Colleges that teach surveying, and small survey practices, need to photograph fields, quarries and river banks where there is no runway. A multicopter covers too little ground on one charge, and a hand-launched aeroplane risks the camera at every landing. They want an unmanned survey aeroplane that takes off and lands vertically and cruises on its wing. They choose it from a catalogue, carry it in an estate car and rig it beside a track. The operator also needs a forward video view.

The maker is a small airframe workshop. It has no laminating room and little money for tooling.

| Need | Target or limit |
|---|---|
| Volume | 100 a year |
| Cost to make | under €7,000 each; all tooling under €20,000 |
| Wingspan | 3.0 m |
| Take-off mass, with camera | 12 kg |
| Largest packed item | 1,700 × 900 × 700 mm |
| Rigging | one person, hand tools, 15 minutes |
| Survey camera, looking down | up to 1 kg; body 70 × 100 × 48 mm, lens 60 mm across and 44 mm long; hangs by two M4 holes 64 mm apart |
| Battery | 44.4 V nominal, to suit the buyers' chargers |
| Flight on one charge | 45 minutes, two of them in hover |
| Pull-up | 3 g |
| Touchdown | 2 g with sideways drift, up to 5° tail down; only the undercarriage may touch |
| Handling | 20 N push at the tip of any fixed surface |
| Weather | showers while it stands outdoors |

The designer's answer:

## Loads at the mass it will really have

The two packs weigh 3.1 kg, the five drives 1.8 kg and the camera 1.0 kg. I estimate 8.1 kg for the airframe and the other equipment. That makes 14.0 kg, over the target of 12 kg, so I size everything for 14.0 kg.

- Hover: 14.0 × 9.81 / (4 × cos 6°) = 34.5 N per rotor. The balance point is estimated 27 mm behind the rotors' middle, so each rear one carries 36 N. I allow 66 N for control.
- Pull-up: 3 × 137 / 2 = 206 N per wing panel.
- Touchdown: 2 × 137 / 2 = 137 N per side. I take 140 N on one leg, of which 63 N acts sideways.

## Choosing the layout

| Choice | Taken | Rejected, and why |
|---|---|---|
| Lift and thrust | four fixed rotors and a cruise propeller | Tilting rotors save the 373 g cruise drive, but put a driven pivot under 66 N rotors |
| Cruise propeller | 15 inch, at the tail | At the nose it turns in front of the forward camera and airspeed probe |
| Lift propellers | 22 inch | 18 inch needs 22/18 = 1.22 times the ideal hover power |
| Tail | on the fuselage | On the booms, it must come apart whenever they come off |
| Skins | formed ABS sheet | Laminate saves an estimated 1.7 kg, but the shop can't make it |

The rotors stand 988 mm apart along each boom. The rear discs end about 3 mm behind the trailing edge in plan and run some 30 mm above it.

All four rotors lean outward by 6°. Moving 10 N onto a rotor then gives 10 × sin 6° × 0.494 = 0.52 N m of yaw. Its drag torque adds about 0.24 N m the same way, because front right and rear left turn anticlockwise.

## Power for 45 minutes

A 22 inch disc lifting 34.5 N needs 262 W ideally, or 437 W at 60% overall efficiency. Four draw 1.75 kW, so two minutes take 58 Wh.

The wing has 0.77 m² and works at a lift coefficient of 0.80 at 19 m/s. With an assumed lift-to-drag ratio of 10 and 50% drive efficiency, cruise takes 13.7 × 19 / 0.5 = 520 W. Forty-five minutes of that and the hover need about 450 Wh. Two 12-cell packs of 6.6 Ah hold 586 Wh.

At 66 N a rotor needs about 990 W at the shaft, or 1.6 N m at 6,000 rpm. The bought motor peaks at 1.7 N m, which is thin: a propeller that makes 66 N at a lower speed would need more, so full thrust is to be tested. The thrust goes through a clip into the lower of its two 688 bearings. The pusher motor gives 0.95 N m at 8,000 rpm, or 800 W, where cruise asks for about 400 W.

## Keeping the rotors from twisting the wing

A front rotor stands 525 mm ahead of the spar, so full thrust twists the wing with 66 × 0.525 = 35 N m. A carbon tube, 26 mm outside and wrapped at 45°, is bonded over the 22 mm spar from the root to the boom. It has three times the spar's polar moment. At a shear modulus of 25 GPa it twists 1.5° over 410 mm, before its end fittings give.

The round joiner can't hold twist at the root. An 8 mm pin 119 mm behind it does, with 35 / 0.119 = 290 N.

The boom is 20 × 2 mm aluminium tube. Bending at the front clamp is 66 × 0.424 = 28 N m, or 60 MPa against 240 MPa. The hole for the leads weakens its middle, so a 90 mm sleeve is bonded over it.

In a pull-up the joiner carries 206 × 0.665 = 137 N m, or 304 MPa. The aluminium carry-through between the joiners sees 151 MPa.

## Making it without laminating

At 100 a year, injection tools for shells 1.3 m long would use up the tooling money. Forming, laser cutting and powder printing need only forms and simple jigs.

| Pieces | Material | Process, and what it asks |
|---|---|---|
| Fuselage shells, hatch | ABS, 1.4 mm | thermoformed; 2° draft at the seam, routed openings |
| Wing skins, nose strips | ABS, 1.1 and 0.8 mm | thermoformed |
| Ailerons | ABS, 0.8 mm | laser-cut, bent hot |
| Frames, floor, ribs between root and tip | birch plywood, 3 mm | laser; flat pieces located by tabs, spar and stringers |
| Crutch, wing doublers | birch plywood, 4 and 6 mm | laser |
| Tail, fairings, saddles, pylons, gear plates | PA12 | powder printing; ways out for the powder |
| Motor mounts and pods | aluminium 6061-T6 | milled in two set-ups |
| Motor and propeller plates | aluminium 6061-T6 | laser |
| Booms | aluminium 6061-T6 | sawn tube |
| Carry-through | aluminium 6061-T6 | one shallow bend sets the wing's droop |
| Legs, skids | aluminium 7075-T6 | sawn tube |
| Spars, joiners, stringers | carbon fibre | bought tube, cut |

The plywood crutch laps the shells' seam and joins the frames.

## Holding the pusher off the ground

The thrust line is 260 mm high and the pusher's radius 190 mm, which leaves 70 mm under an upright blade. It turns 614 mm behind the skids' heels, so 5° tail down uses 614 × tan 5° = 54 mm. An encoder also lets the controller park the blades level.

That height needs legs 226 mm long. Drift bends one with 63 × 0.226 = 14.2 N m. A 12 × 1.5 mm tube then bears 125 MPa, with the load along it included. All of a 2 g landing on one leg doubles that to 250 MPa. In 6061-T6 the leg would yield, and the aeroplane could tip with its rotors turning, so the legs are of 7075-T6, which yields near 500 MPa.

A heel landing bends the 10 mm skid over 121 mm: 140 × 121 / 74.6 = 227 MPa. 6061-T6 yields near 240 MPa, so the skids are of 7075-T6.

## Controls and wiring

Five identical servos drive equal 18 mm arms and horns. An aileron at 19 m/s, with a hinge coefficient of 0.3, needs about 0.17 N m of the 0.25 N m rated.

Power runs from the packs into a board, out through a removable arming key and back, then on to both wing roots and the cruise controller. Plugs at roots and booms mate as the parts seat. The motor feeds have no fuses of their own, since one that opened would end the hover.

## Building, rigging and service

Frames, floor, carry-through and crutch are bonded into the lower shell before the upper one closes it. Most equipment follows through the hatch, then come tail, wings and booms. Propellers and the arming key are last.

In the field each panel slides on its joiner and is drawn home by a thumb screw inside the fuselage. Each boom comes off with both drives, on two M5 screws. These go into metal posts: 1 N m gives about 1,000 N of clamp, against 226 N of pull from a front rotor.

## Against the brief

| Target | Verdict |
|---|---|
| 100 a year | to be tested in a first batch |
| €7,000 and €20,000 | not shown: parts, labour and tooling must be costed before release; formed sheet, laser-cut plywood and printed nylon serve it |
| Span 3.0 m | met, just under 3,000 mm |
| Mass 12 kg | missed: 14.0 kg estimated; the price of sheet and nylon. Laminate would still leave 14.0 − 1.7 = 12.3 kg, so I ask the buyer: will 14.0 kg do, plus what stronger gear plates add? |
| Packed size | met: fuselage 1,511 × 794 × 603 mm with its joiners, against 1,700 × 900 × 700 mm |
| Rigging | to be tested |
| Camera | met for size and fixing: it hangs under the tray, its lens 8 mm inside the belly; whether a wide lens sees the belly aerial is to be tested, and so is the hold of the tray's four rubber buffers with a 1 kg camera at 3 g |
| 44.4 V | met: 12 cells × 3.7 V = 44.4 V in each pack |
| 45 minutes | to be tested; 23% in hand on paper, out of which transitions, electronics and the packs' reserve must still come |
| 3 g | to be tested by proof load |
| Touchdown clearance | met on paper with both heels down together: 16 mm left at 5°, of which their give may take 8 mm; one heel alone sinks 2 × 8 = 16 mm, the middle half of that; this is to be tested, and if the blade touches, the legs must be longer |
| Touchdown strength | missed when one leg takes it all: the leg holds on paper, but the gear plate breaks; to be tested once the plate is stronger, and on one heel too, which brings the skid to 2 × 227 = 454 MPa where 7075-T6 yields near 500 MPa |
| 20 N push | to be tested; the tail spar alone sees 181 MPa |
| Showers | to be tested; the hatch has a seal and the pods drains, but the belly openings stay open |
| Forward view | met by the nose camera, though the airspeed probe shows low in its picture |

Weak spot that must be cured:

- The printed gear plate is estimated at 32 MPa against 42 MPa, with more at its front corner. It gets the first proof load. All of a 2 g landing on one leg would double its stress to 64 MPa and break it. The aeroplane could then tip with its rotors turning, so the plate must be made deeper or of aluminium; which, and the mass it adds, is to be worked out.

Weak spots I accept:
- Changing packs means undoing six hatch screws.
- With one wing on and the packs out, that wing's tip rests on the ground.

Still open, and not in the model that follows:

- Stronger gear plates: no release without them.
- Take-off mass: release also waits for the buyer's answer.
- Cost: parts, labour and tooling must be costed before release.

design.py (build123d, millimetres) builds the pieces and their assembly, and ends with product, the parts list, where each made piece names the folder of its shop programs. Its other words: bodies: what moves as one, the first standing still; joins: how the copies of a body hold; joints: a tree, each at 0 in the pose drawn; loops: pins that close a linkage; cables: drawn only; order: each copy with the way it comes from, and how far; show: about six seconds of the product at work; yearly: how many are made in a year; spec: the ratings, loads, sizes and flows of such a product; drives: what moves each axis; tools: tool points with their payload; balances: it walks, flies, swims or balances. Part 1 of 4:

FILE: design.py
"""Quadplane survey drone: four lift rotors on two booms, a pusher, a conventional tail and skids. x forward, y to the left wing, z up."""

import math
from bisect import bisect
from collections import defaultdict
from functools import cache

from build123d import *


SIDES = LEFT, RIGHT = 1, -1
UPPER, LOWER = 1, -1
BOND = 0.16  # glue line between two shells, and between a shell and what is bonded to it
PLAY = 0.2  # on the size of a printed or laser-cut seat
PLY = 3  # frames, ribs, floor and tray
CLEAR = {3: 3.4, 4: 4.5, 5: 5.5}  # clearance holes, ISO 273
INSERT_LENGTH = {3: 6, 4: 6}  # brass heat-set inserts
NUT_FLATS, NUT_HEIGHT = 8, 4.7  # M5, ISO 4032
LEAD_IN = 0.5
REAMED = 0.03  # over its pin, in a hole that is reamed in a jig
GRIP = 0.06
SQUEEZE = 0.5  # interference of a rubber bush

# Fuselage. Its pieces are built about the thrust line, where the shells part; x = 0 is the wing root's leading edge.
AXIS_Z = 260  # on legs long enough for an upright pusher blade to clear the ground in a tail-down touchdown
NOSE_X, TAIL_X = 390, -900
HULL = [  # x, half width, height above and below the thrust line, fullness above and below (2 is an ellipse)
    (TAIL_X, 35, 35, 35, 2, 2), (-850, 41, 48, 37, 2.3, 2.1), (-780, 47, 59, 42, 2.4, 2.2), (-650, 59, 72, 54, 2.6, 2.3),
    (-450, 80, 86, 74, 2.7, 2.4), (-250, 100, 94, 86, 2.7, 2.5), (-50, 112, 98, 88, 2.6, 2.5), (80, 113, 99, 87, 2.6, 2.5),
    (180, 105, 95, 80, 2.5, 2.4), (260, 91, 86, 69, 2.4, 2.3), (320, 72, 72, 56, 2.3, 2.2), (365, 49, 52, 42, 2.1, 2.1), (NOSE_X, 32, 32, 32, 2, 2)]
STATIONS = [TAIL_X, -885, -868, -850, -828, -805, -780, *range(-750, 151, 50), 180, 210, 235, 260, 280, 300, 320, 335, 350, 365, 378, NOSE_X]
HULL_DRAFT = 2  # at the parting
SHELL = 1.4
HATCH_FRONT, HATCH_REAR, HATCH_WIDTH, HATCH_R, HATCH_GAP = 265, -280, 160, 35, 0.5
HATCH_SCREW_IN, HATCH_SIDE_SCREW_X, HATCH_SIDE_TURN, HATCH_BOSS = 14, 92, 55, 11
SEAT_OUT, SEAT_WALL, SEAT_WEB, SEAT_WEB_THICK = 7, 2.6, 21, 3
LEDGE, LEDGE_JOINT_X = 8.5, 110  # it runs all round under the hatch's edge, in three lengths
SEAL_IN, SEAL_WIDTH, SEAL_THICK, SEAL_SQUEEZE = 1.5, 4, 2, 0.6  # foam tape in a groove of the ledge
BRIDGE_X = -62  # an arch under the middle of the hatch
VENT_X, VENT_LENGTH, VENT_WIDTH, VENT_PITCH = 295, 40, 5, 14  # cooling inlet under the nose
CRUTCH, CRUTCH_RIM, CRUTCH_FRONT, CRUTCH_REAR = 4, 16, 360, -872  # plywood ring that laps the shells' seam
FRAMES = [250, 90, -42, -195, -450, -690]
FRAME_RIM, TAB_WIDTH, TAB_IN = 14, 5, 8
LEAD_GUIDES = {UPPER: (30, 30, 10), LOWER: (-17, 20, 6)}  # slots in the tail's frames for servo and motor leads: level, width, height
FLOOR_Z, FLOOR_HALF, FLOOR_TONGUE, FLOOR_REAR = -45, 70, 45, -290  # underside and outline
BAY_HALF = 72  # opening in the crutch over packs and camera
DOUBLER, DOUBLER_Y, DOUBLER_LOW, DOUBLER_HIGH = 6, 83, -20, 38
TAIL_BLOCK, TAIL_BLOCK_WALL, TAIL_BLOCK_BORE, SEAM_RELIEF = 25, 2.5, 46, 0.3
DOME_D, DOME_LENGTH, DOME_WALL = 62, 30, 2
NOSE_RING, NOSE_RING_BORE, DOME_SCREW_PITCH, DOME_SEAT = 9, 55, 44, 3

# Wing. Its pieces are built from the root's trailing edge, on the chord plane, y outboard.
SPAN, ROOT_Y, WING_Z, DROOP, INCIDENCE = 3000, 136, AXIS_Z + 5, 2, 2.5
PANEL = SPAN / 2 - ROOT_Y
ROOT_CHORD, TIP_CHORD = 276, 236
WING_FOIL = (0.13, 0.035, 1.2)  # thickness and camber as shares of the chord, half the trailing edge
SKIN = 1.1
SPAR_X, SPAR_Z, SPAR_D, SPAR_BORE, SPAR_LENGTH = 181, 7.5, 22, 20, 1200
TORQUE_D, TORQUE_BORE, TORQUE_LENGTH = 26, 22.1, 430  # a tube bonded over the spar carries the rotors' twist from the boom to the root
STRINGERS, STRINGER, STRINGER_BORE, STRINGER_LENGTH = (0.2, 0.4, 0.58), 4, 3, 1195  # under the upper skin, at these shares of the chord
NOSE_STRIP, NOSE_STRIP_WALL = 14, 0.8  # laps the skins' seam inside the leading edge
PIN_X, PIN_Z, PIN_D, PIN_LENGTH, PIN_OUT = 62, 6, 8, 60, 24  # incidence pin: it is home in the root rib before the plug meets its socket
JOINER_D, JOINER_BORE, JOINER_IN, JOINER_OUT = 19.9, 16, 124, 261
CARRY_D, CARRY_WALL, CARRY_BEND_R, CARRY_LEG, CARRY_SEAT_DEPTH = 25, 2.5, 150, 80, 76
BOLT_X, BOLT_Z, BOLT_LENGTH, BOLT_POST = 101, 6, 65, 11  # wing bolt, and the post that it clamps through
DUCT_X, DUCT_D = 212, 17  # way of the boom's leads
PLUG_WIDTH, PLUG_HEIGHT, PLUG_DEPTH, PLUG_NOSE = 28, 14, 10, 5  # connectors at wing root and boom
BOOM_SOCKET_Z, BOOM_SOCKET_DEPTH, BOOM_LEADS_Z = 1.5, 14, 10  # its face, and where the leads enter its side
BOOM_PLUG_Z, BOOM_PLUG_DEPTH, BOOM_PLUG_HOOD = 1, 18, 11  # its face, and the room in its back for solder cups and sleeving
ROOT_RIB, ROOT_COLLAR, ROOT_NUT_Y, TIP_RIB, RIB_TAIL = 10, 25, 4, 4, 24
GEAR_PLATE = 8
COVER_X, COVER_Y, COVER_LENGTH, COVER_WIDTH, COVER_HEIGHT = 165, 52, 80, 20, 4  # a raised cover on top of each wing's root
FAIRING = [(0, 0, 0, 1), (7, 2, 1, 1.06), (14, 10, 4, 1.22), (22, 24, 10, 1.45), (38, 46, 30, 1.7)]  # depth, growth at nose and tail, thickness factor
FAIRING_WALL, FAIRING_FACE = 1.6, 3
AILERON_FROM, AILERON_TO, AILERON_X, AILERON_Z = 480, 1189, 55, 5.25  # its opening and its hinge line
AILERON_SLOPE = math.degrees(math.atan2(AILERON_Z, AILERON_X))  # at rest it follows the camber
AILERON_R, AILERON_WEDGE, AILERON_FLAT, AILERON_SKIN = 7.4, 7, 53, 0.8
AILERON_FLANGE, AILERON_PLUG, AILERON_ROD, END_GAP = 2, 8, 3, 0.5
AILERON_LENGTH = AILERON_TO - AILERON_FROM - 2 * (END_GAP + AILERON_FLANGE)
AILERON_SPAR_D, AILERON_SPAR_BORE, AILERON_SPAR_LENGTH = 13, 11, AILERON_LENGTH - 2 * AILERON_PLUG - 1
AILERON_ROD_LENGTH = PANEL - AILERON_FROM + 2 * PLY  # it runs out to the tip
GUIDE_D, GUIDE_BORE, GUIDE_LENGTH = 5, 3.1, PANEL - AILERON_TO  # leads the rod from the tip to the aileron
SHROUD_X, REAR_SPAR_X, AILERON_SERVO_Y = 60, 65, 700
RIB_PITCH = 67  # close inboard of the boom, where the skin is loaded most
RIBS = dict(zip("ABCDEFGHIJK", [*(k * RIB_PITCH for k in range(1, 6)), AILERON_FROM - PLY / 2, 890, 1040, AILERON_TO + PLY / 2, 610, 750]))

# Booms
BOOM_Y, BOOM_Z, BOOM_D, BOOM_WALL, BOOM_WIRE_HOLE = 410, -32, 20, 2, 13
SLEEVE_D, SLEEVE_BORE, SLEEVE_LENGTH = 25, 20.2, 90  # a doubler bonded over the boom at the hole for the leads
POD_PIN_X, POD_PIN_D, POD_PIN_LENGTH = 47, 3, 30  # a dowel through the boom sets each rotor's cant and station
POD_GROOVE_D, POD_PIN_PLAY = 4, 0.2  # its grooves stay clear of it, so that the clamp closes on the tube
ROTOR_FRONT_X, ROTOR_REAR_X, ROTOR_CANT = 430, -558, 6  # the rotors lean outward
SADDLE_FROM, SADDLE_TO, SADDLE_WIDTH, SADDLE_THICK = 62, 250, 48, 6
SADDLE_BOLTS, SADDLE_SEATS, SADDLE_GRIP, HARD_POINT = (236, 99), (23, 25), 39, 40
POST_D, POST_FLANGE_D, POST_FLANGE, POST_THREAD, POST_DRILL = 8, 13, 2, 14, 18  # the saddle's screws go into metal posts
POST_LENGTH = SADDLE_GRIP - 1  # it ends short of the washer, so that the screw, at 1 N m, clamps saddle and pylon on the wing
WASHER_D, WASHER = 15, 2  # M5, DIN 7349: thick enough to bridge the post's hole
PEG_X, PEG_Y, PEG_Z, PEG_D, PEG_LENGTH = 140, 13, -14, 4, 20  # only on a pylon's inboard side, so that a boom fits no other wing
SPIGOT_D, SPIGOT_BORE, CAP_HEIGHT, CAP_GRIP = 12.8, 10.7, 16, 9
CLAMPS, CLAMP_LENGTH, CLAMP_WIDTH, CLAMP_HEIGHT, CLAMP_SCREW_Y = (282, 60), 20, 42, 13, 15.5
PYLON_WIDTH, PYLON_KEEL, PYLON_FLANGE, SPLIT = 24, 8, 2.5, 0.5
POD_D, POD_WALL, POD_HALF, POD_NECK, POD_REACH, POD_R, POD_BOOM_X = 66, 2, 14, 36, 60, 6, 30
MOUNT_FLOOR, POD_FLOOR, POD_SEAT = 3, 2, 5
POD_GROOVE_DEPTH = (POD_PIN_D - SPLIT) / 2 + POD_PIN_PLAY
POD_DRAIN_D, POD_DRAINS = 6, [(0, s * 27) for s in SIDES]  # one lies at the low side of the controller's cup on either boom
POD_SCREWS = [(x, y) for x in (40, 54) for y in (-13.5, 13.5)]
PHASE_PITCH, PHASE_SLOT, SHAFT_RELIEF, POD_THREAD = 3, 6, 12, 9
ESC_LENGTH, ESC_WIDTH, ESC_HEIGHT, ESC_X, ESC_SCREW_PITCH = 36, 28, 8, -6, 24
BOOM_LENGTH = ROTOR_FRONT_X - ROTOR_REAR_X - 2 * POD_BOOM_X

# Motors: bell diameter, height to the propeller's seat, stator diameter and stack, bolt circle, radius of the leads
LIFT_MOTOR, CRUISE_MOTOR = (60, 38, 53, 16, 25, 20), (49, 46, 41, 20, 30, 17)
MOTOR_FOOT, MOTOR_SHAFT, MOTOR_BEARING, MOTOR_BEARING_WIDTH, MOTOR_SEAT = 6, 8, 16, 5, 28  # two 688 bearings
AIR_GAP, MAGNET, SLOTS, POLES = 0.3, 1.7, 12, 14
LIFT_HUB, CRUISE_HUB, PROP_PILOT, PROP_SCREW_PITCH, PROP_PLATE = 8, 12, 4, 18, 2
LIFT_BLADE = [(8, 20, 0, 0.3), (30, 27, 11, 0.2), (60, 42, 19, 0.12), (100, 50, 16, 0.09), (160, 44, 11, 0.08), (220, 32, 8, 0.08), (262, 21, 7, 0.08), (279, 9, 6, 0.12)]  # radius, chord, angle, thickness
CRUISE_BLADE = [(8, 20, 0, 0.4), (26, 21, 20, 0.28), (50, 28, 34, 0.16), (80, 32, 27, 0.11), (120, 28, 19, 0.09), (160, 20, 14, 0.09), (180, 14, 13, 0.09), (190, 7, 12, 0.14)]
LIFT_ANGLES, CRUISE_ANGLE = (65, 8, 122, 52), 20
MOTOR_PLATE, MOTOR_PLATE_D, MOTOR_PLATE_CIRCLE = 3, 70, 58
ENCODER_D, ENCODER, ENCODER_PITCH, ENCODER_MAGNET = 23, 3.5, 18, (6, 2)  # on the pusher's shaft, so that its blades park level for landing
SPINNER_D, SPINNER_LENGTH, SPINNER_SKIRT, SPINNER_TIP = 24, 30, 8, 6
SPINNER_THREAD, SPINNER_DRILL, SPINNER_BAR, SPINNER_BAR_Z, STUD = 12, 17, 3, 22, 22

# Tail. Tailplane and fin are built from the root's trailing edge, y along the span.
TAILPLANE_X, TAILPLANE_Y, TAILPLANE_Z = -918, 88, AXIS_Z + 8
TAILPLANE = [(0, 153, 1), (250, 106, 1), (258, 100, 0.85), (264, 84, 0.45)]  # y, chord, thickness factor
FIN_X, FIN_Z, FIN_RAKE = -858, AXIS_Z + 49, 8
FIN = [(-12, 179, 1), (262, 114, 1), (276, 105, 0.9), (285, 82, 0.5)]
TAIL_FOIL, TAIL_WALL = (0.11, 0, 0.5), 0.9
TAIL_FAIRING = [(0, 0, 0, 1), (16, 5, -3, 1.05), (32, 16, -12, 1.25), (46, 34, -24, 1.6), (64, 50, -36, 1.7)]
FLAP_X, FLAP_R, FLAP_WEDGE, FLAP_ROD = 38, 4.5, 6, 2
FLAP_HOLLOW, KNUCKLE, FUNNEL = 3.2, 6, 5  # a surface bears on its rod only at each end, where a funnel leads the rod in
ELEVATOR_FROM, ELEVATOR_TO, RUDDER_FROM, RUDDER_TO, RUDDER_HEEL = 4, 244, 10, 256, 40
TAIL_SPAR_X, TAIL_SPAR_D, TAIL_SPAR_BORE, TAIL_SPAR_IN, FIN_POST_DOWN = 68, 8, 6, 150, 65
ELEVATOR_ROD_LENGTH, RUDDER_ROD_LENGTH = TAILPLANE[-1][0] - 1, FIN[-1][0] - RUDDER_FROM + 4  # flush at the tip, where a spot of glue holds them
TAIL_RIBS, POWDER_HOLE, ELEVATOR_SERVO_Y, RUDDER_SERVO_Y = (105, 180), 5, 28, 62

# A control linkage is built from the hinge line: x forward, z toward the horn. Arm and horn are equal, so it is a parallelogram.
ROD_LENGTH, ARM, ARM_Y, ARM_THICK, WIRE = 58, 18, 17, 2.5, 2
CLEVIS_LENGTH, CLEVIS_FORK, CLEVIS_WIDTH, CLEVIS_HEIGHT, PUSHROD_LENGTH = 16, 7, 5, 4.5, 40  # M2; half a turn moves the surface 0.6 degrees
CLIP_GROOVE, CLIP = 1.5, 0.4  # DIN 6799
SERVO_LENGTH, SERVO_HEIGHT, SERVO_THICK, SERVO_MID, SERVO_LUGS, SERVO_LUG = 30, 28, 10, 8, 39, 2  # thin wing servo
SERVO_ROOM, SERVO_LEAD_X, LEAD_HOLE = 44, 16, 10  # the holes pass a lead with its plug on

# Undercarriage
LEGS_X, LEG_Y, LEG_D, LEG_WALL, LEG_TOP, LEG_FOOT = (-10, -204), 147, 12, 1.5, AXIS_Z - 10, 24
SOCKET_D, SOCKET_DEPTH, FOOT_HEIGHT, FOOT_LENGTH = 18, 24, 42, 30
BUTTRESS_X, BUTTRESS_OUT, BUTTRESS_D = ((186, 275), (48, 132)), 21, 22  # each socket's root: along the chord, out under the wing, and at its mouth
SKID_D, SKID_WALL, SKID_Z, SKID_TO = 10, 1.5, 15, 182
SKID_FROM, HEEL_LENGTH = -340, 18  # the heels keep the tail up while the packs are out

# Equipment, about the thrust line
PACK_X, PACK_LENGTH, PACK_WIDTH, PACK_HEIGHT, STRAPS_X, STRAP_WIDTH, STRAP = 168, 136, 67, 78, (130, 205), 20, 1
STOP_WIDTH, STOP_HEIGHT, STOP_TAB, STOP_TAB_PITCH = 80, 15, 20, 44  # before and behind the packs
TRAY_FROM, TRAY_TO, TRAY_HALF, DAMPER_D, DAMPER_HEIGHT, DAMPER_LUG = -33, 85, 70, 10, 12, 18
DAMPERS = [(x, y) for x in (-24, 75) for y in (-64, 64)]
CAMERA_X, CAMERA_BODY, LENS_D, LENS_LENGTH, CAMERA_SCREW_Y = 35, (70, 100, 48), 60, 44, 32
AUTOPILOT, RADIO, RADIO_Y = (82, 44, 16), (54, 28, 12), 56
AUTOPILOT_PORTS = {"left wing": (-34, 15), "left elevator": (-34, 5), "right elevator": (-34, -5), "right wing": (-34, -15), "autopilot": (-26, 15), "rudder": (-26, 0),
                   "servos": (-25, -15), "cruise": (-18, 2.5), "camera": (-10, 15), "puck": (-10, -2), "radio": (10, 15), "video": (10, -15), "pitot": (34, 0)}
RADIO_PORTS, SIGNAL_PLUG, PORT_DEPTH, CASE_THREAD = [(10, 0), (20, 8)], (6, 8, 4), 4, 6
FEED_PLUG = (8, 10, 6)
PORT_PLUGS = {"servos": "Feed plug", **dict.fromkeys(("left wing", "right wing", "left elevator", "right elevator", "rudder", "autopilot"), "Servo plug")}
BOARD_X, BOARD_LENGTH, BOARD_WIDTH, BOARD, BOARD_HOLE, STANDOFF = -152, 84, 126, 2, 3.2, 8
BOARD_SCREWS = [(x, y) for x in (-37, 37) for y in (-58, 58)]
# Packs, arming loop and motor feeds each have a connector of their own kind, which takes no other's plug: body, pitch, pin
CONNECTORS = {"Pack": ((21, 10.4, 14), 10.9, 5.5), "Loop": ((25, 13, 16), 12, 6.5), "Power": ((15.6, 8.2, 12), 7.2, 4.5)}
POWER_SOCKETS = {"left pack": ("Pack", 35, 15, -90), "right pack": ("Pack", 35, -15, 90), "arming": ("Loop", 15, 0, 0),
                 "left wing": ("Power", -33, 20, -90), "right wing": ("Power", -33, -20, 90), "cruise": ("Power", -33, 0, 90)}  # x, y, way of the plus pin
SIGNAL_SOCKETS = {"autopilot": ("Signal socket", -20, 56, (15, 5, 7)), "servos": ("Feed socket", -2, -57, (9.6, 7.4, 14))}
CRUISE_ESC_X, CRUISE_ESC, CRUISE_ESC_PITCH, CRUISE_ESC_LUG = -250, (64, 34, 16), 45, 2
PUCK_X, PUCK_D, PUCK_HEIGHT, PUCK_STEM = -309, 44, 12, 10
WHIP_X, WHIP_LENGTH, WHIP_D, WHIP_ROD, BELLY_WHIP = 35, 135, 9, 3.5, (5, -61)
WHIP_STEM, WHIP_STEM_LENGTH, WHIP_HOLE, COAX_X = 6.35, 11, 6.6, -4  # SMA bulkhead, 1/4-36, with 6 left free for the coupling nut
ARMING_X, ARMING_TURN, ARMING_D, ARMING_STEM, ARMING_DEPTH = -490, 163, 28, 24.6, 14
ARMING_SCREW_PITCH, ARMING_FLANGE, ARMING_SEAT = 36, 2, (56, 29, 9)  # two screws clamp the skin between the socket and a seat inside
EYE_X, EYE_BOARD, EYE_D, EYE_PITCH = 10, 26, 13.5, 20
PITOT_Z, PITOT_D, PITOT_LENGTH, PITOT_STATIC = -21, 4, 130, 28  # mouth and static holes stand well ahead of the dome

TRAY_Z = CRUTCH / 2 + DAMPER_HEIGHT
BOARD_Z = FLOOR_Z + PLY + STANDOFF
UP = (Align.CENTER, Align.CENTER, Align.MIN)
DOWN = (Align.CENTER, Align.CENTER, Align.MAX)
OVER = Rot(180, 0, 0)

# Where the parts of the airframe lie
BODY = Pos(0, 0, AXIS_Z)
LEVEL = {s: Pos(-ROOT_CHORD, s * ROOT_Y, WING_Z) * Rot(-s * DROOP, 0, 0) for s in SIDES}
RIGGED = Pos(SPAR_X, 0, SPAR_Z) * Rot(0, -INCIDENCE, 0) * Pos(-SPAR_X, 0, -SPAR_Z)  # the wing is set nose up about its spar; the booms stay level
WING = {s: LEVEL[s] * RIGGED for s in SIDES}
TAIL = {s: Pos(TAILPLANE_X, s * TAILPLANE_Y, TAILPLANE_Z) for s in SIDES}
FIN_AT = Pos(FIN_X, 0, FIN_Z) * Rot(0, -FIN_RAKE, 0) * Rot(90, 0, 0)
NOSE = BODY * Pos(NOSE_X, 0, 0) * Rot(0, 90, 0)
STERN = BODY * Pos(TAIL_X, 0, 0) * Rot(0, -90, 0)


def on_wing(side, x, y, z=0):
    return WING[side] * Pos(x, side * y, z)


def on_boom(side, x=0, z=BOOM_Z):
    return LEVEL[side] * Pos(x, side * BOOM_Y, z)


def spot(place, x=0, y=0, z=0):
    return (place * Pos(x, y, z)).position


def way(place, x=0, y=0, z=1):
    return spot(place, x, y, z) - place.position


def ring(diameter, count=4, start=45):
    return [Rot(0, 0, start + 360 * k / count) * Pos(diameter / 2, 0, 0) for k in range(count)]


def curve(points):
    return Edge.make_spline(points, parameters=list(range(len(points))))


def closed(*chains):
    """A face bounded by smooth curves through these chains of points, joined by straight lines."""
    edges = []
    for chain, following in zip(chains, [*chains[1:], chains[0]]):
        if len(chain) > 1:
            edges.append(curve(chain))
        if (chain[-1] - following[0]).length > 1e-6:
            edges.append(Edge.make_line(chain[-1], following[0]))
    return Face(Wire(edges))


def mirrored(part):
    with BuildPart() as other:
        add(part)
        mirror(about=Plane.XZ, mode=Mode.REPLACE)
    return other.part


def tube(diameter, bore, length):
    with BuildPart() as stock:
        with BuildSketch():
            Circle(diameter / 2)
            if bore:
                Circle(bore / 2, mode=Mode.SUBTRACT)
        extrude(amount=length)
    return stock.part


# ---------------------------------------------------------------- the fuselage's form

def hull_row(x):
    """The sizes of HULL at x, on curves that never overshoot its rows."""
    rates = [[(v - u) / (b[0] - a[0]) for u, v in zip(a, b)] for a, b in zip(HULL, HULL[1:])]
    slopes = [rates[0], *([2 * p * q / (p + q) if p * q > 0 else 0 for p, q in zip(a, b)] for a, b in zip(rates, rates[1:])), rates[-1]]
    k = min(max(bisect([row[0] for row in HULL], x) - 1, 0), len(HULL) - 2)
    step = HULL[k + 1][0] - HULL[k][0]
    t = (x - HULL[k][0]) / step
    return [(1 + 2 * t) * (1 - t) ** 2 * a + t * (1 - t) ** 2 * step * p + t * t * (3 - 2 * t) * b + t * t * (t - 1) * step * q
            for a, b, p, q in zip(HULL[k], HULL[k + 1], slopes[k], slopes[k + 1])][1:]


def hull_point(x, half, turn):
    """A point of the upper or lower skin; turn runs from 0 at the left seam to 180 at the right."""
    width, up, down, full_up, full_down = hull_row(x)
    height, full = (up, full_up) if half == UPPER else (down, full_down)
    c, s = math.cos(math.radians(turn)), math.sin(math.radians(turn))
    r = (abs(c) ** full + abs(s) ** full) ** (-1 / full)
    return Vector(x, (width - math.tan(math.radians(HULL_DRAFT)) * height * r * s) * r * c, half * height * r * s)


def hull_normal(x, half, turn):
    along = hull_point(x + 1, half, turn) - hull_point(x - 1, half, turn)
    across = hull_point(x, half, turn + 0.1) - hull_point(x, half, turn - 0.1)
    return across.cross(along).normalized() * half


def on_hull(x, half, turn=90):
    return Location(Plane(hull_point(x, half, turn), z_dir=hull_normal(x, half, turn)))


@cache
def hull_line(x, half, inset=0, count=16):
    """Points from seam to seam at x, so far inside the skin."""
    points = []
    for k in range(count + 1):
        normal = hull_normal(x, half, 180 * k / count)
        inward = Vector(0, normal.Y, normal.Z if 0 < k < count else 0)
        points.append(hull_point(x, half, 180 * k / count) - inward * (inset / inward.length ** 2))
    return points


def inside_width(x):
    return hull_line(x, UPPER, SHELL + BOND)[0].Y


@cache
def hull_body(inset):
    with BuildPart() as body:
        loft([closed(hull_line(x, UPPER, inset), hull_line(x, LOWER, inset)[::-1]) for x in STATIONS])
    return body.part


@cache
def hull_skin(half, outer=0, inner=SHELL):
    with BuildPart() as skin:
        loft([closed(hull_line(x, half, outer), hull_line(x, half, inner)[::-1]) for x in STATIONS])
    return skin.part


def hatch_outline(gap=0):
    with BuildSketch() as outline:
        with Locations(((HATCH_FRONT + HATCH_REAR) / 2, 0)):
            RectangleRounded(HATCH_FRONT - HATCH_REAR - 2 * gap, HATCH_WIDTH - 2 * gap, HATCH_R - gap)
    return outline.sketch


def vent_outline():
    with BuildSketch() as outline:
        with Locations((VENT_X, 0)), GridLocations(0, VENT_PITCH, 1, 3):
            SlotOverall(VENT_LENGTH, VENT_WIDTH)
    return outline.sketch


def through_side(place, side, y):
    """The place where the y axis of a wing's or tailplane's feature passes y, with z pointing outboard."""
    outboard = way(place, 0, side, 0)
    start = place.position - Vector(0, 0, AXIS_Z)
    return Location(Plane(start + outboard * ((side * y - start.Y) / outboard.Y), z_dir=outboard))


TAIL_LEAD_X = FLAP_X + ROD_LENGTH + SERVO_LEAD_X
WING_HOLES = [(SPAR_X, SPAR_Z, 21), (DUCT_X, SPAR_Z, DUCT_D), (BOLT_X, BOLT_Z, BOLT_POST + 0.5), (PIN_X, PIN_Z, PIN_D + 0.5)]  # joiner, leads, bolt, pin
TAIL_HOLES = [(TAIL_SPAR_X, TAIL_SPAR_D + PLAY / 2), (TAIL_LEAD_X, LEAD_HOLE)]  # spar, servo lead
HATCH_SCREWS = [on_hull(HATCH_FRONT - HATCH_SCREW_IN, UPPER), on_hull(HATCH_REAR + HATCH_SCREW_IN, UPPER),
                *(on_hull(end * HATCH_SIDE_SCREW_X, UPPER, turn) for end in SIDES for turn in (HATCH_SIDE_TURN, 180 - HATCH_SIDE_TURN))]
PUCK_AT, WHIP_AT = on_hull(PUCK_X, UPPER), on_hull(WHIP_X, UPPER)
ARMING_AT = Location(Plane(hull_point(ARMING_X, LOWER, ARMING_TURN), z_dir=hull_normal(ARMING_X, LOWER, ARMING_TURN),
                           x_dir=hull_point(ARMING_X + 1, LOWER, ARMING_TURN) - hull_point(ARMING_X - 1, LOWER, ARMING_TURN)))
ARMING_SCREWS = [Pos(s * ARMING_SCREW_PITCH / 2, 0, 0) for s in SIDES]
UPPER_HOLES = [  # place on the skin, diameter
    *((through_side(on_wing(s, x, 0, z), s, inside_width(x - ROOT_CHORD)), d) for s in SIDES for x, z, d in WING_HOLES),
    *((through_side(TAIL[s] * Pos(x, 0, 0), s, inside_width(TAILPLANE_X + x)), d) for s in SIDES for x, d in TAIL_HOLES),
    *((BODY.inverse() * FIN_AT * Pos(x, 0, 0) * Rot(-90, 0, 0), d) for x, d in TAIL_HOLES),
    (PUCK_AT, PUCK_STEM + PLAY)]
LOWER_HOLES = [(ARMING_AT, ARMING_STEM + 2 * PLAY), *((ARMING_AT * p, CLEAR[3]) for p in ARMING_SCREWS),
               (Pos(*BELLY_WHIP, -hull_row(BELLY_WHIP[0])[2] + 8) * OVER, WHIP_D + 3)]
HATCH_HOLES = [*((place, CLEAR[4]) for place in HATCH_SCREWS), (WHIP_AT, WHIP_HOLE)]
HOLE_REACH = 8  # to each side of the skin


def trimmed(half, x, y, length, width):
    """What a formed skin keeps when its rim is trimmed back by half a glue line."""
    with BuildPart() as kept:
        with BuildSketch(Plane.XY.offset(half * BOND / 2)):
            with Locations((x, y)):
                Rectangle(length - BOND, width - BOND)
        extrude(amount=half * AXIS_Z)
    return kept.part


def make_upper_shell():
    with BuildPart() as shell:
        add(hull_skin(UPPER))
        add(trimmed(UPPER, (NOSE_X + TAIL_X) / 2, 0, NOSE_X - TAIL_X, SPAN), mode=Mode.INTERSECT)
        extrude(hatch_outline(), amount=AXIS_Z, mode=Mode.SUBTRACT)
        for place, d in UPPER_HOLES:
            with Locations(place):
                Cylinder(d / 2, 2 * HOLE_REACH, mode=Mode.SUBTRACT)
    return shell.part


def belly_openings():
    with BuildSketch() as outline:
        add(vent_outline())
        with Locations((CAMERA_X, 0)):
            Circle(LENS_D / 2 + 4)  # the survey camera's window
    return outline.sketch


def make_lower_shell():
    with BuildPart() as shell:
        add(hull_skin(LOWER))
        add(trimmed(LOWER, (NOSE_X + TAIL_X) / 2, 0, NOSE_X - TAIL_X, SPAN), mode=Mode.INTERSECT)
        extrude(belly_openings(), amount=AXIS_Z, dir=(0, 0, -1), mode=Mode.SUBTRACT)
        for place, d in LOWER_HOLES:
            with Locations(place):
                Cylinder(d / 2, 2 * HOLE_REACH, mode=Mode.SUBTRACT)
    return shell.part


def make_hatch():
    with BuildPart() as hatch:
        add(hull_skin(UPPER))
        extrude(hatch_outline(HATCH_GAP), amount=AXIS_Z, mode=Mode.INTERSECT)
        for place, d in HATCH_HOLES:
            with Locations(place):
                Cylinder(d / 2, 2 * HOLE_REACH, mode=Mode.SUBTRACT)
    return hatch.part


def hatch_band(outer, inner):
    """A band that follows the hatch's opening in plan, between these distances inside its edge."""
    with BuildSketch() as band:
        add(hatch_outline(outer))
        add(hatch_outline(inner), mode=Mode.SUBTRACT)
    return band.sketch


SEAL_FLOOR = SHELL + SEAL_THICK - SEAL_SQUEEZE  # under the outside of the skin


def hatch_seat(rear, front, screws, arch, legs):
    """A length of the grooved ledge under the hatch's edge, with bosses for its screws and an arch at x = arch, which may stand on legs."""
    under = SHELL + BOND / 2
    with BuildSketch() as plan:
        add(hatch_band(-SEAT_OUT, LEDGE))
        with Locations((arch, 0)):
            Rectangle(2 * SEAT_OUT, 2 * AXIS_Z if legs else HATCH_WIDTH)
        for screw in screws:
            with Locations((screw.position.X, screw.position.Y)):
                RectangleRounded(HATCH_BOSS + 2, 2 * HATCH_BOSS, 5, rotation=90 * legs)
        with Locations(((rear + front) / 2, 0)):
            Rectangle(front - rear - PLAY, 2 * AXIS_Z, mode=Mode.INTERSECT)
    with BuildPart() as groove:
        add(hull_skin(UPPER, 0, SEAL_FLOOR))
        extrude(hatch_band(SEAL_IN - 0.5, SEAL_IN + SEAL_WIDTH + 0.5), amount=AXIS_Z, mode=Mode.INTERSECT)
    with BuildPart() as web:
        extrude(closed(hull_line(arch, UPPER, under + SEAT_WALL - 0.6), hull_line(arch, UPPER, SEAT_WEB if legs else SEAT_WEB / 2)[::-1]), amount=SEAT_WEB_THICK / 2, both=True)
        if not legs:
            Box(SPAN, HATCH_WIDTH, 2 * AXIS_Z, mode=Mode.INTERSECT)
    with BuildPart() as seat:
        add(hull_skin(UPPER, under, under + SEAT_WALL))
        extrude(plan.sketch, amount=2 * AXIS_Z, both=True, mode=Mode.INTERSECT)
        add(groove.part, mode=Mode.SUBTRACT)
        add(web.part)
        for screw in screws:
            with Locations(screw * Pos(0, 0, -under - SEAT_WALL + 0.6)):
                Cylinder(HATCH_BOSS / 2, INSERT_LENGTH[4], align=DOWN)
            with Locations(screw):
                Cylinder(2.5, 20, align=DOWN, mode=Mode.SUBTRACT)
        split(bisect_by=Plane.XY.offset(CRUTCH / 2))
    return seat.part


def make_front_hatch_seat():
    return hatch_seat(LEDGE_JOINT_X, NOSE_X, HATCH_SCREWS[:1], HATCH_FRONT + 1, legs=True)


def make_rear_hatch_seat():
    return hatch_seat(TAIL_X, -LEDGE_JOINT_X, HATCH_SCREWS[1:2], HATCH_REAR - 1, legs=True)


def make_hatch_bridge():
    return hatch_seat(-LEDGE_JOINT_X, LEDGE_JOINT_X, HATCH_SCREWS[2:], BRIDGE_X, legs=False)


def make_hatch_seal():
    """Drawn at its free thickness; the hatch squeezes it by 30%."""
    with BuildPart() as seal:
        add(hull_skin(UPPER, SEAL_FLOOR - SEAL_THICK, SEAL_FLOOR))
        extrude(hatch_band(SEAL_IN, SEAL_IN + SEAL_WIDTH), amount=AXIS_Z, mode=Mode.INTERSECT)
    return seal.part


def make_arming_seat():
    """Lies against the inside of the lower shell, with two inserts for the arming socket."""
    length, width, depth = ARMING_SEAT
    with BuildPart() as seat:
        with BuildSketch():
            RectangleRounded(length, width, 8)
            Circle(ARMING_STEM / 2 + PLAY, mode=Mode.SUBTRACT)
            with Locations(*ARMING_SCREWS):
                Circle(2, mode=Mode.SUBTRACT)
        extrude(amount=-depth)
        add(hull_body(SHELL + BOND).moved(ARMING_AT.inverse()), mode=Mode.INTERSECT)
    return seat.part


def frame(x, half):
    """Half a plywood frame, drawn flat: y across, and its height from the thrust line."""
    narrow = x + math.copysign(PLY / 2, x)
    flat = lambda inset: closed([Vector(p.Y, abs(p.Z)) for p in hull_line(narrow, half, inset)])
    with BuildPart() as plate:
        with BuildSketch():
            add(flat(SHELL + BOND))
            if x > FLOOR_REAR:
                Rectangle(2 * (FLOOR_TONGUE if x == FRAMES[0] else FLOOR_HALF) + PLAY, -2 * FLOOR_Z, mode=Mode.SUBTRACT)
                with Locations((0, -FLOOR_Z + FRAME_RIM)):
                    SlotOverall(FLOOR_HALF, 10, mode=Mode.SUBTRACT)  # cooling air
            else:
                add(flat(SHELL + FRAME_RIM), mode=Mode.SUBTRACT)
                level, width, height = map(abs, LEAD_GUIDES[half])
                with Locations((0, level - height / 2 - 5)):
                    RectangleRounded(width + 10, abs(hull_point(narrow, half, 90).Z) - level + height / 2 - 3, 4, align=(Align.CENTER, Align.MIN))
                with Locations((0, level)):
                    SlotOverall(width, height, mode=Mode.SUBTRACT)
            if x in FRAMES[2:4]:
                with GridLocations(2 * DOUBLER_Y, 0, 2, 1):
                    Rectangle(DOUBLER + PLAY, -2 * DOUBLER_LOW, mode=Mode.SUBTRACT)
            Rectangle(2 * AXIS_Z, CRUTCH, mode=Mode.SUBTRACT)
            with Locations((0, CRUTCH / 2 + 0.1)), GridLocations(2 * (inside_width(x) - TAB_IN), 0, 2, 1):
                Rectangle(TAB_WIDTH, CRUTCH)
        extrude(amount=PLY)
    return plate.part


def make_nose_frame():
    return frame(FRAMES[0], LOWER)


def make_pack_frame():
    return frame(FRAMES[1], LOWER)


def make_front_wing_frame():
    return frame(FRAMES[2], LOWER)


def make_rear_wing_frame():
    return frame(FRAMES[3], LOWER)


def make_lower_cone_frame():
    return frame(FRAMES[4], LOWER)


def make_upper_cone_frame():
    return frame(FRAMES[4], UPPER)


def make_lower_tail_frame():
    return frame(FRAMES[5], LOWER)


def make_upper_tail_frame():
    return frame(FRAMES[5], UPPER)


def plan_outline(rear, front, inset, count):
    xs = [rear + (front - rear) * k / count for k in range(count + 1)]
    return closed([Vector(x, -inside_width(x) + inset) for x in xs], [Vector(x, inside_width(x) - inset) for x in xs[::-1]])


def make_crutch():
    bar = 10  # half the width of a cross bar
    post = spot(FIN_AT, TAIL_SPAR_X)
    post_x = post.X + (post.Z - AXIS_Z) * math.tan(math.radians(FIN_RAKE))
    bays = [(FRAMES[0] + 2 * bar, CRUTCH_FRONT - bar), (FRAMES[4] + bar, FRAMES[3] - 2 * bar), (FRAMES[5] + bar, FRAMES[4] - bar),
            (post_x + 1.5 * bar, FRAMES[5] - bar), (CRUTCH_REAR + bar, post_x - 1.5 * bar)]
    with BuildPart() as crutch:
        with BuildSketch():
            add(plan_outline(CRUTCH_REAR, CRUTCH_FRONT, 0.1, 60))
            for rear, front in bays:
                add(plan_outline(rear, front, CRUTCH_RIM, 6), mode=Mode.SUBTRACT)
            with Locations(((FRAMES[0] - bar + FRAMES[3]) / 2, 0)):
                RectangleRounded(FRAMES[0] - bar - FRAMES[3], 2 * BAY_HALF, 4, mode=Mode.SUBTRACT)
            with Locations(((FRAMES[2] + FRAMES[3]) / 2, 0)):
                Rectangle(FRAMES[2] - FRAMES[3] + PLY + PLAY, 2 * DOUBLER_Y + DOUBLER + PLAY, mode=Mode.SUBTRACT)
            with Locations(*((x, s * (inside_width(x) - TAB_IN)) for x in FRAMES for s in SIDES)):
                Rectangle(PLY + PLAY, TAB_WIDTH + PLAY, mode=Mode.SUBTRACT)
            with Locations(*((x, y + math.copysign(DAMPER_LUG / 2, y)) for x, y in DAMPERS)):
                SlotOverall(2 * DAMPER_LUG, DAMPER_LUG, rotation=90)
            with Locations(*DAMPERS):
                Circle(CLEAR[3] / 2, mode=Mode.SUBTRACT)
            with Locations((post_x, 0)):
                SlotOverall(TAIL_SPAR_D + 1, TAIL_SPAR_D + PLAY, mode=Mode.SUBTRACT)
        extrude(amount=CRUTCH)
    return crutch.part


STOPS_X = [PACK_X + end * (PACK_LENGTH / 2 + PLAY + PLY / 2) for end in SIDES]


def make_pack_stop():
    """Drawn flat: x across the fuselage, and its height from the floor's underside."""
    with BuildPart() as stop:
        with BuildSketch() as outline:
            with Locations((0, PLY + STOP_HEIGHT / 2)):
                Rectangle(STOP_WIDTH, STOP_HEIGHT)
            fillet(outline.vertices().group_by(Axis.Y)[-1], 4)
            with Locations((0, PLY / 2)), GridLocations(STOP_TAB_PITCH, 0, 2, 1):
                Rectangle(STOP_TAB, PLY)
        extrude(amount=PLY)
    return stop.part


def make_floor():
    front, shoulder = FRAMES[0] + PLY, PACK_X + PACK_LENGTH / 2 + 2
    with BuildPart() as floor:
        with BuildSketch():
            with Locations(((FLOOR_REAR + shoulder) / 2, 0)):
                RectangleRounded(shoulder - FLOOR_REAR, 2 * FLOOR_HALF, 6)
            with Locations((shoulder, 0)):
                Rectangle(2 * (front - shoulder), 2 * FLOOR_TONGUE)
            with Locations(*((x, s * FLOOR_HALF) for x in STRAPS_X for s in SIDES)):
                Rectangle(STRAP_WIDTH + 2, 2 * (FLOOR_HALF - PACK_WIDTH - 1), mode=Mode.SUBTRACT)
            with Locations((CAMERA_X, 0)):
                Circle(LENS_D / 2 + 6, mode=Mode.SUBTRACT)
            with Locations((BOARD_X, 0), (FRAMES[2] - 36, 0)):
                RectangleRounded(44, 80, 10, mode=Mode.SUBTRACT)  # lightening
            with Locations(*((BOARD_X + x, y) for x, y in BOARD_SCREWS), *((CRUISE_ESC_X, s * CRUISE_ESC_PITCH / 2) for s in SIDES)):
                Circle(CLEAR[3] / 2, mode=Mode.SUBTRACT)
            with Locations(BELLY_WHIP):
                Circle(WHIP_HOLE / 2, mode=Mode.SUBTRACT)
            with Locations(*((x, 0) for x in STOPS_X)), GridLocations(0, STOP_TAB_PITCH, 1, 2):
                Rectangle(PLY + PLAY, STOP_TAB + PLAY, mode=Mode.SUBTRACT)
        extrude(amount=PLY)
    return floor.part


def make_doubler():
    """Drawn flat: x along the fuselage, and its height from the thrust line."""
    with BuildPart() as doubler:
        with BuildSketch() as outline:
            with Locations(((FRAMES[2] + FRAMES[3]) / 2, (DOUBLER_LOW + DOUBLER_HIGH) / 2)):
                Rectangle(FRAMES[2] - FRAMES[3] + PLY, DOUBLER_HIGH - DOUBLER_LOW)
            fillet(outline.vertices().group_by(Axis.Y)[-1], 10)
            for (x, z, _), d in zip(WING_HOLES, (CARRY_D + 0.4, DUCT_D, CLEAR[5])):
                centre = through_side(on_wing(LEFT, x, 0, z), LEFT, DOUBLER_Y).position
                with Locations((centre.X, centre.Z)):
                    Circle(d / 2, mode=Mode.SUBTRACT)
        extrude(amount=DOUBLER)
    return doubler.part


def carry_path():
    """Start, heading and end of the first leg, from the point where the two joiners' axes cross."""
    heading = Vector(0, math.cos(math.radians(DROOP)), math.sin(math.radians(DROOP)))
    tangent = CARRY_BEND_R * math.tan(math.radians(DROOP))
    return heading * -(tangent + CARRY_LEG), heading, heading * -tangent


def make_carry_through():
    start, heading, bend = carry_path()
    other = lambda p: Vector(p.X, -p.Y, p.Z)
    with BuildPart() as carry:
        with BuildLine():
            Line(start, bend)
            TangentArc(bend, other(bend), tangent=heading)
            Line(other(bend), other(start))
        with BuildSketch(Plane(start, z_dir=heading)):
            Circle(CARRY_D / 2)
            Circle(CARRY_D / 2 - CARRY_WALL, mode=Mode.SUBTRACT)
        sweep()
    return carry.part


def make_tail_block():
    """The firewall: a plug in the shells' tail end, with four inserts for the motor plate."""
    with BuildPart() as block:
        extrude(plan_outline(TAIL_X - 1, TAIL_X + TAIL_BLOCK, SEAM_RELIEF, 4), amount=AXIS_Z, both=True)
        add(hull_body(SHELL + BOND), mode=Mode.INTERSECT)
        with Locations((TAIL_X, 0, 0)):
            Cylinder(TAIL_BLOCK_BORE / 2, 2 * TAIL_BLOCK, rotation=(0, 90, 0), mode=Mode.SUBTRACT)
        xs = (TAIL_X + INSERT_LENGTH[3] + 2, TAIL_X + TAIL_BLOCK + 1)
        loft([closed(hull_line(x, UPPER, SHELL + BOND + TAIL_BLOCK_WALL), hull_line(x, LOWER, SHELL + BOND + TAIL_BLOCK_WALL)[::-1]) for x in xs], mode=Mode.SUBTRACT)
        with BuildSketch(Plane.YZ.offset(TAIL_X)):
            with Locations(*ring(MOTOR_PLATE_CIRCLE)):
                Circle(2)
        extrude(amount=INSERT_LENGTH[3] + 3, mode=Mode.SUBTRACT)
    return block.part


def make_nose_ring():
    """Bonded in the shells' nose end, with two inserts for the dome."""
    with BuildPart() as collar:
        extrude(plan_outline(NOSE_X - NOSE_RING, NOSE_X + 1, SEAM_RELIEF, 4), amount=AXIS_Z, both=True)
        add(hull_body(SHELL + BOND), mode=Mode.INTERSECT)
        with BuildSketch(Plane.YZ.offset(NOSE_X)):
            Circle(NOSE_RING_BORE / 2)
            with GridLocations(DOME_SCREW_PITCH + 10, 0, 2, 1):
                SlotOverall(20, 10, mode=Mode.SUBTRACT)
            with GridLocations(DOME_SCREW_PITCH, 0, 2, 1):
                Circle(2)
        extrude(amount=2 * NOSE_RING, both=True, mode=Mode.SUBTRACT)
    return collar.part


def make_nose_dome():
    """Built along z, which points forward; -x is up."""
    def half_ball(radius, length):
        with BuildSketch(Plane.XZ) as quarter:
            Ellipse(radius, length)
            Rectangle(radius, length, align=(Align.MIN, Align.MIN), mode=Mode.INTERSECT)
        return quarter.sketch

    with BuildPart() as room:
        revolve(half_ball(DOME_D / 2 - 2 * DOME_WALL, DOME_LENGTH - DOME_WALL), axis=Axis.Z)
        with GridLocations(0, DOME_SCREW_PITCH + 6, 1, 2):
            Box(10, 16, 2 * DOME_LENGTH, mode=Mode.SUBTRACT)
    with BuildPart() as dome:
        revolve(half_ball(DOME_D / 2, DOME_LENGTH), axis=Axis.Z)
        add(room.part, mode=Mode.SUBTRACT)
        with Locations((0, 0, DOME_LENGTH)), GridLocations(0, DOME_SCREW_PITCH, 1, 2):
            CounterBoreHole(CLEAR[3] / 2, 3.2, DOME_LENGTH - DOME_SEAT)
        with Locations((0, 0, EYE_X)), GridLocations(0, EYE_PITCH, 1, 2):
            Cylinder(3, DOME_LENGTH - EYE_X - 2.8, align=UP)
            Cylinder(0.85, 8, align=UP, mode=Mode.SUBTRACT)
        with Locations((-PITOT_Z, 0, 0)):
            Cylinder(4, 16.5, align=UP)
            Cylinder((PITOT_D + PLAY) / 2, DOME_LENGTH, align=UP, mode=Mode.SUBTRACT)
        with Locations((0, 0, DOME_LENGTH)):
            Cylinder((EYE_D + 2 * PLAY) / 2, 12, mode=Mode.SUBTRACT)
    return dome.part


def make_tray():
    with BuildPart() as tray:
        with BuildSketch():
            with Locations(((TRAY_FROM + TRAY_TO) / 2, 0)):
                RectangleRounded(TRAY_TO - TRAY_FROM, 2 * TRAY_HALF, 8)
            with Locations(*DAMPERS):
                Circle(CLEAR[3] / 2, mode=Mode.SUBTRACT)
            with Locations((CAMERA_X, 0)), GridLocations(0, 2 * CAMERA_SCREW_Y, 1, 2):
                Circle(CLEAR[4] / 2, mode=Mode.SUBTRACT)
            with Locations((CAMERA_X - 26, CAMERA_SCREW_Y), (COAX_X, BELLY_WHIP[1])):
                Circle(5, mode=Mode.SUBTRACT)  # the camera's lead and the belly aerial's
        extrude(amount=PLY)
    return tray.part


# ---------------------------------------------------------------- aerofoils

def foil_point(chord, foil, half, share):
    """A NACA four-digit section in the XZ plane, from its trailing edge; share is measured from the leading edge."""
    thick, camber, edge = foil
    line = camber * (0.8 * share - share ** 2) / 0.16 if share < 0.4 else camber * (0.2 + 0.8 * share - share ** 2) / 0.36
    depth = 5 * thick * (0.2969 * math.sqrt(share) - 0.126 * share - 0.3516 * share ** 2 + 0.2843 * share ** 3 - 0.1036 * share ** 4)
    return Vector(chord * (1 - share), 0, chord * (line + half * depth) + half * edge * share)


def foil_line(chord, foil, half, y=0, inset=0, tail=0, count=16):
    """Points from the leading edge back to x = tail, so far inside the surface."""
    points = [Vector(chord - inset, y, 0)]
    for k in range(1, count + 1):
        share = (1 - tail / chord) * (k / count) ** 2
        point = foil_point(chord, foil, half, share)
        along = (foil_point(chord, foil, half, share + 1e-5) - point).normalized()
        inward = Vector(-along.Z, 0, along.X) * half if k < count else Vector(0, 0, half / along.X)
        points.append(point + inward * inset + Vector(0, y, 0))
    return points


def foil_face(chord, foil, y=0, inset=0, tail=0):
    return closed(foil_line(chord, foil, UPPER, y, inset, tail)[:0:-1] + foil_line(chord, foil, LOWER, y, inset, tail))


def chord_at(y):
    return ROOT_CHORD + (TIP_CHORD - ROOT_CHORD) * y / PANEL


def wing_height(x, y, half):
    return foil_point(chord_at(y), WING_FOIL, half, 1 - x / chord_at(y)).Z


def rib_face(y, inset=SKIN + BOND, tail=RIB_TAIL):
    """The wing's section at y, laid at y = 0."""
    return foil_face(chord_at(y), WING_FOIL, 0, inset, tail)


def rib_windows(y, rear):
    """Lightening holes behind the spar, in the plane of a rib; the servo's lead runs through the one nearest the spar."""
    with BuildSketch() as windows:
        for x, length, width in ((140, 42, 14), (96, 30, 10)):
            if x - length / 2 > rear:
                with Locations((x, (wing_height(x, y, UPPER) + wing_height(x, y, LOWER)) / 2)):
                    SlotOverall(length, width)
    return windows.sketch

def stringer_at(share, y):
    """The middle of a stringer's section in the left wing: x along the skin, y out of it."""
    chord = chord_at(y)
    point = foil_point(chord, WING_FOIL, UPPER, share)
    along = (point - foil_point(chord, WING_FOIL, UPPER, share + 1e-5)).normalized()
    place = Plane(point + Vector(0, y, 0), x_dir=along, z_dir=(0, -1, 0))
    return Location(place) * Pos(0, -SKIN - BOND - STRINGER / 2, 0)


def stringer_notches(y, length, wall=0):
    """For the stringers in a rib of this length at y, drawn flat; wall: what a hollow piece keeps round them."""
    skew = (ROOT_CHORD - TIP_CHORD) / PANEL * length
    with BuildSketch() as notches:
        for share in STRINGERS:
            with Locations(Rot(-90, 0, 0) * Pos(0, -y, 0) * stringer_at(share, y) * Pos(0, STRINGER / 2, 0)):
                Rectangle(STRINGER + PLAY + skew + 2 * wall, 2 * STRINGER + PLAY + skew / 5 + 2 * wall)
    return notches.sketch


def behind_nose_strip(y):
    """What a rib at y keeps, drawn flat."""
    with BuildSketch() as kept:
        Rectangle(2 * (chord_at(y) - NOSE_STRIP - 0.5), TIP_CHORD)
    return kept.sketch


def fairing(rows, chord, foil, start, place, sleeves):
    """A hollow stub that flares from a root section at y = start into the fuselage. place: where it lies; sleeves: x, z and bore."""
    def section(depth, nose, tail, factor, inset=0, cut=0):
        length = chord + nose + tail
        grown = (foil[0] * factor * chord / length, foil[1] * chord / length, foil[2])
        return foil_face(length, grown, start - depth, inset, cut).moved(Pos(-tail, 0, 0))

    with BuildPart() as room:
        loft([section(*row, FAIRING_WALL, RIB_TAIL) for row in ((FAIRING_FACE, *rows[0][1:]), *rows[1:-1], (rows[-1][0] + 1, *rows[-1][1:]))])
        with BuildSketch(Plane.XZ):
            for x, z, d in sleeves:
                with Locations((x, z)):
                    Circle(d / 2 + FAIRING_WALL)
                    Rectangle(FAIRING_WALL, AXIS_Z)  # a web from skin to skin
        extrude(amount=AXIS_Z, both=True, mode=Mode.SUBTRACT)
    with BuildPart() as stub:
        loft([section(*row) for row in rows])
        add(room.part, mode=Mode.SUBTRACT)
        add(hull_body(-BOND).moved(place.inverse() * BODY), mode=Mode.SUBTRACT)
        with BuildSketch(Plane.XZ):
            for x, z, d in sleeves:
                with Locations((x, z)):
                    Circle(d / 2)
        extrude(amount=AXIS_Z, both=True, mode=Mode.SUBTRACT)
    return stub.part


# ---------------------------------------------------------------- wing

def servo_outline(grow):
    """The servo's pocket, from its output's axis."""
    with BuildSketch() as outline:
        with Locations((SERVO_MID, 0)):
            RectangleRounded(SERVO_LENGTH + 2 * grow, SERVO_ROOM + 2 * grow, 0.5 + grow)
            RectangleRounded(SERVO_LUGS + 7 + 2 * grow, 8 + 2 * grow, 0.5 + grow)
    return outline.sketch


@cache
def servo_pocket():
    """Open toward +z, with ledges and pilot holes for the lugs."""
    with BuildPart() as pocket:
        extrude(servo_outline(0.3).moved(Pos(0, 0, -SERVO_LUG / 2)), amount=ARM, dir=(0, 0, 1))
        with Locations((SERVO_MID, 0, 0)):
            Box(SERVO_LENGTH + 0.6, SERVO_ROOM + 0.6, SERVO_THICK + 2 * PLAY)
            with GridLocations(SERVO_LUGS, 0, 2, 1):
                Cylinder(0.85, 6.2, align=DOWN)
    return pocket.part


def skin_openings(half):
    """What is routed out of a wing skin, in plan."""
    with BuildSketch() as outline:
        with Locations((0, (AILERON_FROM + AILERON_TO) / 2)):
            Rectangle(2 * SHROUD_X, AILERON_TO - AILERON_FROM)
        if half == LOWER:
            with Locations((AILERON_X + ROD_LENGTH, AILERON_SERVO_Y)):
                add(servo_outline(1.1))
            with Locations((DUCT_X, BOOM_Y)):
                RectangleRounded(PLUG_WIDTH + 1, PLUG_HEIGHT + 1, 2)
    return outline.sketch


POST_HOLES = [(x, BOOM_Y, POST_D + 0.5) for x in SADDLE_BOLTS]
SKIN_HOLES = {UPPER: POST_HOLES, LOWER: [*POST_HOLES, (PEG_X, BOOM_Y - PEG_Y, PEG_D + 1)]}


@cache
def wing_skin(half):
    with BuildPart() as skin:
        loft([closed(foil_line(chord_at(y), WING_FOIL, half, y), foil_line(chord_at(y), WING_FOIL, half, y, SKIN)[::-1]) for y in (0, PANEL)], ruled=True)
        add(trimmed(half, 0, PANEL / 2, SPAN, PANEL), mode=Mode.INTERSECT)
        extrude(skin_openings(half), amount=TIP_CHORD, both=True, mode=Mode.SUBTRACT)
        for x, y, d in SKIN_HOLES[half]:
            with Locations((x, y)):
                Cylinder(d / 2, TIP_CHORD, mode=Mode.SUBTRACT)
    return skin.part


def make_left_upper_skin():
    return wing_skin(UPPER)


def make_left_lower_skin():
    return wing_skin(LOWER)


def make_right_upper_skin():
    return mirrored(wing_skin(UPPER))


def make_right_lower_skin():
    return mirrored(wing_skin(LOWER))


NOSE_STRIP_FROM, NOSE_STRIP_TO = ROOT_RIB + 1, PANEL - TIP_RIB - 1
SWEEP = math.degrees(math.atan2(ROOT_CHORD - TIP_CHORD, PANEL))  # of the leading edge


def nose_line(y, inset, depth=NOSE_STRIP):
    """Points round the wing's nose at y, so far inside the surface, from the leading edge."""
    chord = chord_at(y)
    upper, lower = (foil_line(chord, WING_FOIL, half, y, inset, chord - depth, 8) for half in (UPPER, LOWER))
    return [p - Vector(chord, 0, 0) for p in upper[:0:-1] + lower]


@cache
def make_left_nose_strip():
    """Built along the leading edge."""
    outer = SKIN + BOND
    with BuildPart() as strip:
        loft([closed(nose_line(y, outer), nose_line(y, outer + NOSE_STRIP_WALL)[::-1]) for y in (NOSE_STRIP_FROM, NOSE_STRIP_TO)], ruled=True)
    return strip.part


def make_right_nose_strip():
    return mirrored(make_left_nose_strip())


def rib(y):
    """Drawn flat: x along the chord, y up. The stringers in its notches keep it from turning on the spar."""
    tail = REAR_SPAR_X + PLY / 2 if AILERON_FROM < y < AILERON_TO else RIB_TAIL
    with BuildPart() as plate:
        with BuildSketch():
            add(rib_face(y + PLY / 2, tail=tail).moved(Rot(-90, 0, 0)))
            add(behind_nose_strip(y + PLY / 2), mode=Mode.INTERSECT)
            add(rib_windows(y, tail), mode=Mode.SUBTRACT)
            add(stringer_notches(y, PLY), mode=Mode.SUBTRACT)
            with Locations((SPAR_X, SPAR_Z)):
                Circle(((TORQUE_D if y < BOOM_Y else SPAR_D) + PLAY) / 2, mode=Mode.SUBTRACT)
            if y < BOOM_Y:
                with Locations((DUCT_X, SPAR_Z)):
                    Circle(DUCT_D / 2, mode=Mode.SUBTRACT)
            if y in (RIBS["F"], RIBS["I"]):
                with Locations((AILERON_X, AILERON_Z)):
                    Circle((AILERON_ROD + REAMED if y == RIBS["F"] else GUIDE_D + PLAY / 2) / 2, mode=Mode.SUBTRACT)
        extrude(amount=PLY)
    return plate.part


def make_rib_a():
    return rib(RIBS["A"])


def make_rib_b():
    return rib(RIBS["B"])


def make_rib_c():
    return rib(RIBS["C"])


def make_rib_d():
    return rib(RIBS["D"])


def make_rib_e():
    return rib(RIBS["E"])


def make_rib_f():
    return rib(RIBS["F"])


def make_rib_g():
    return rib(RIBS["G"])


def make_rib_h():
    return rib(RIBS["H"])


def make_rib_i():
    return rib(RIBS["I"])


def make_rib_j():
    return rib(RIBS["J"])


def make_rib_k():
    return rib(RIBS["K"])


def make_tip_rib():
    with BuildPart() as plate:
        with BuildSketch():
            add(rib_face(PANEL, tail=12).moved(Rot(-90, 0, 0)))
            with Locations((AILERON_X, AILERON_Z)):
                Circle((GUIDE_D + PLAY / 2) / 2, mode=Mode.SUBTRACT)
        extrude(amount=TIP_RIB)
    return plate.part


def make_rear_spar():
    """Drawn flat: x along the span, y up."""
    low = wing_height(REAR_SPAR_X - PLY / 2, AILERON_TO, LOWER) + SKIN + BOND
    high = wing_height(REAR_SPAR_X - PLY / 2, AILERON_TO, UPPER) - SKIN - BOND
    with BuildPart() as strip:
        with BuildSketch():
            with Locations((0, (low + high) / 2)):
                Rectangle(AILERON_TO - AILERON_FROM, high - low)
        extrude(amount=PLY)
    return strip.part


@cache
def make_left_root_rib():
    """Its collars take the torque tube and the incidence pin."""
    root = Plane.XZ.offset(ROOT_RIB / 2)
    with BuildPart() as block:
        extrude(rib_face(ROOT_RIB), amount=ROOT_RIB / 2, both=True)
        with BuildSketch(root):
            for x, z, d in ((SPAR_X, SPAR_Z, TORQUE_D + 3), (PIN_X, PIN_Z, PIN_D + 6)):
                with Locations((x, z)):
                    Circle(d / 2)
        extrude(amount=-ROOT_COLLAR)
        with BuildSketch(root):
            with Locations((SPAR_X, SPAR_Z)):
                Circle((TORQUE_D + PLAY) / 2)
            with Locations((DUCT_X, SPAR_Z)):
                RectangleRounded(PLUG_WIDTH + PLAY, PLUG_HEIGHT + PLAY, 2)
            with Locations((BOLT_X, BOLT_Z)):
                Circle(CLEAR[5] / 2)
            with Locations((138, 8)):
                SlotOverall(40, 16)
            with Locations((247, 5)):
                SlotOverall(24, 14)
        extrude(amount=-ROOT_COLLAR, mode=Mode.SUBTRACT)
        with BuildSketch(Plane.XZ):
            add(stringer_notches(ROOT_RIB / 2, ROOT_RIB))
        extrude(amount=ROOT_RIB / 2, both=True, mode=Mode.SUBTRACT)
        with Locations(Location(root) * Pos(PIN_X, PIN_Z, 0)):
            CounterSinkHole((PIN_D + REAMED) / 2, PIN_D / 2 + 1, ROOT_COLLAR, 90)
        with BuildSketch(Plane.XZ.offset(ROOT_RIB / 2 - ROOT_NUT_Y)):
            with Locations((BOLT_X, BOLT_Z)):
                RegularPolygon((NUT_FLATS + PLAY) / 2, 6, major_radius=False)  # the wing bolt draws its nut against the floor of this pocket
        extrude(amount=-ROOT_RIB, mode=Mode.SUBTRACT)
    return block.part


def make_right_root_rib():
    return mirrored(make_left_root_rib())


def plug_seat(z, play=PLAY):
    with BuildSketch(Plane.XY.offset(z)) as seat:
        with Locations((DUCT_X, 0)):
            RectangleRounded(PLUG_WIDTH + play, PLUG_HEIGHT + play, 2)
    return seat.sketch
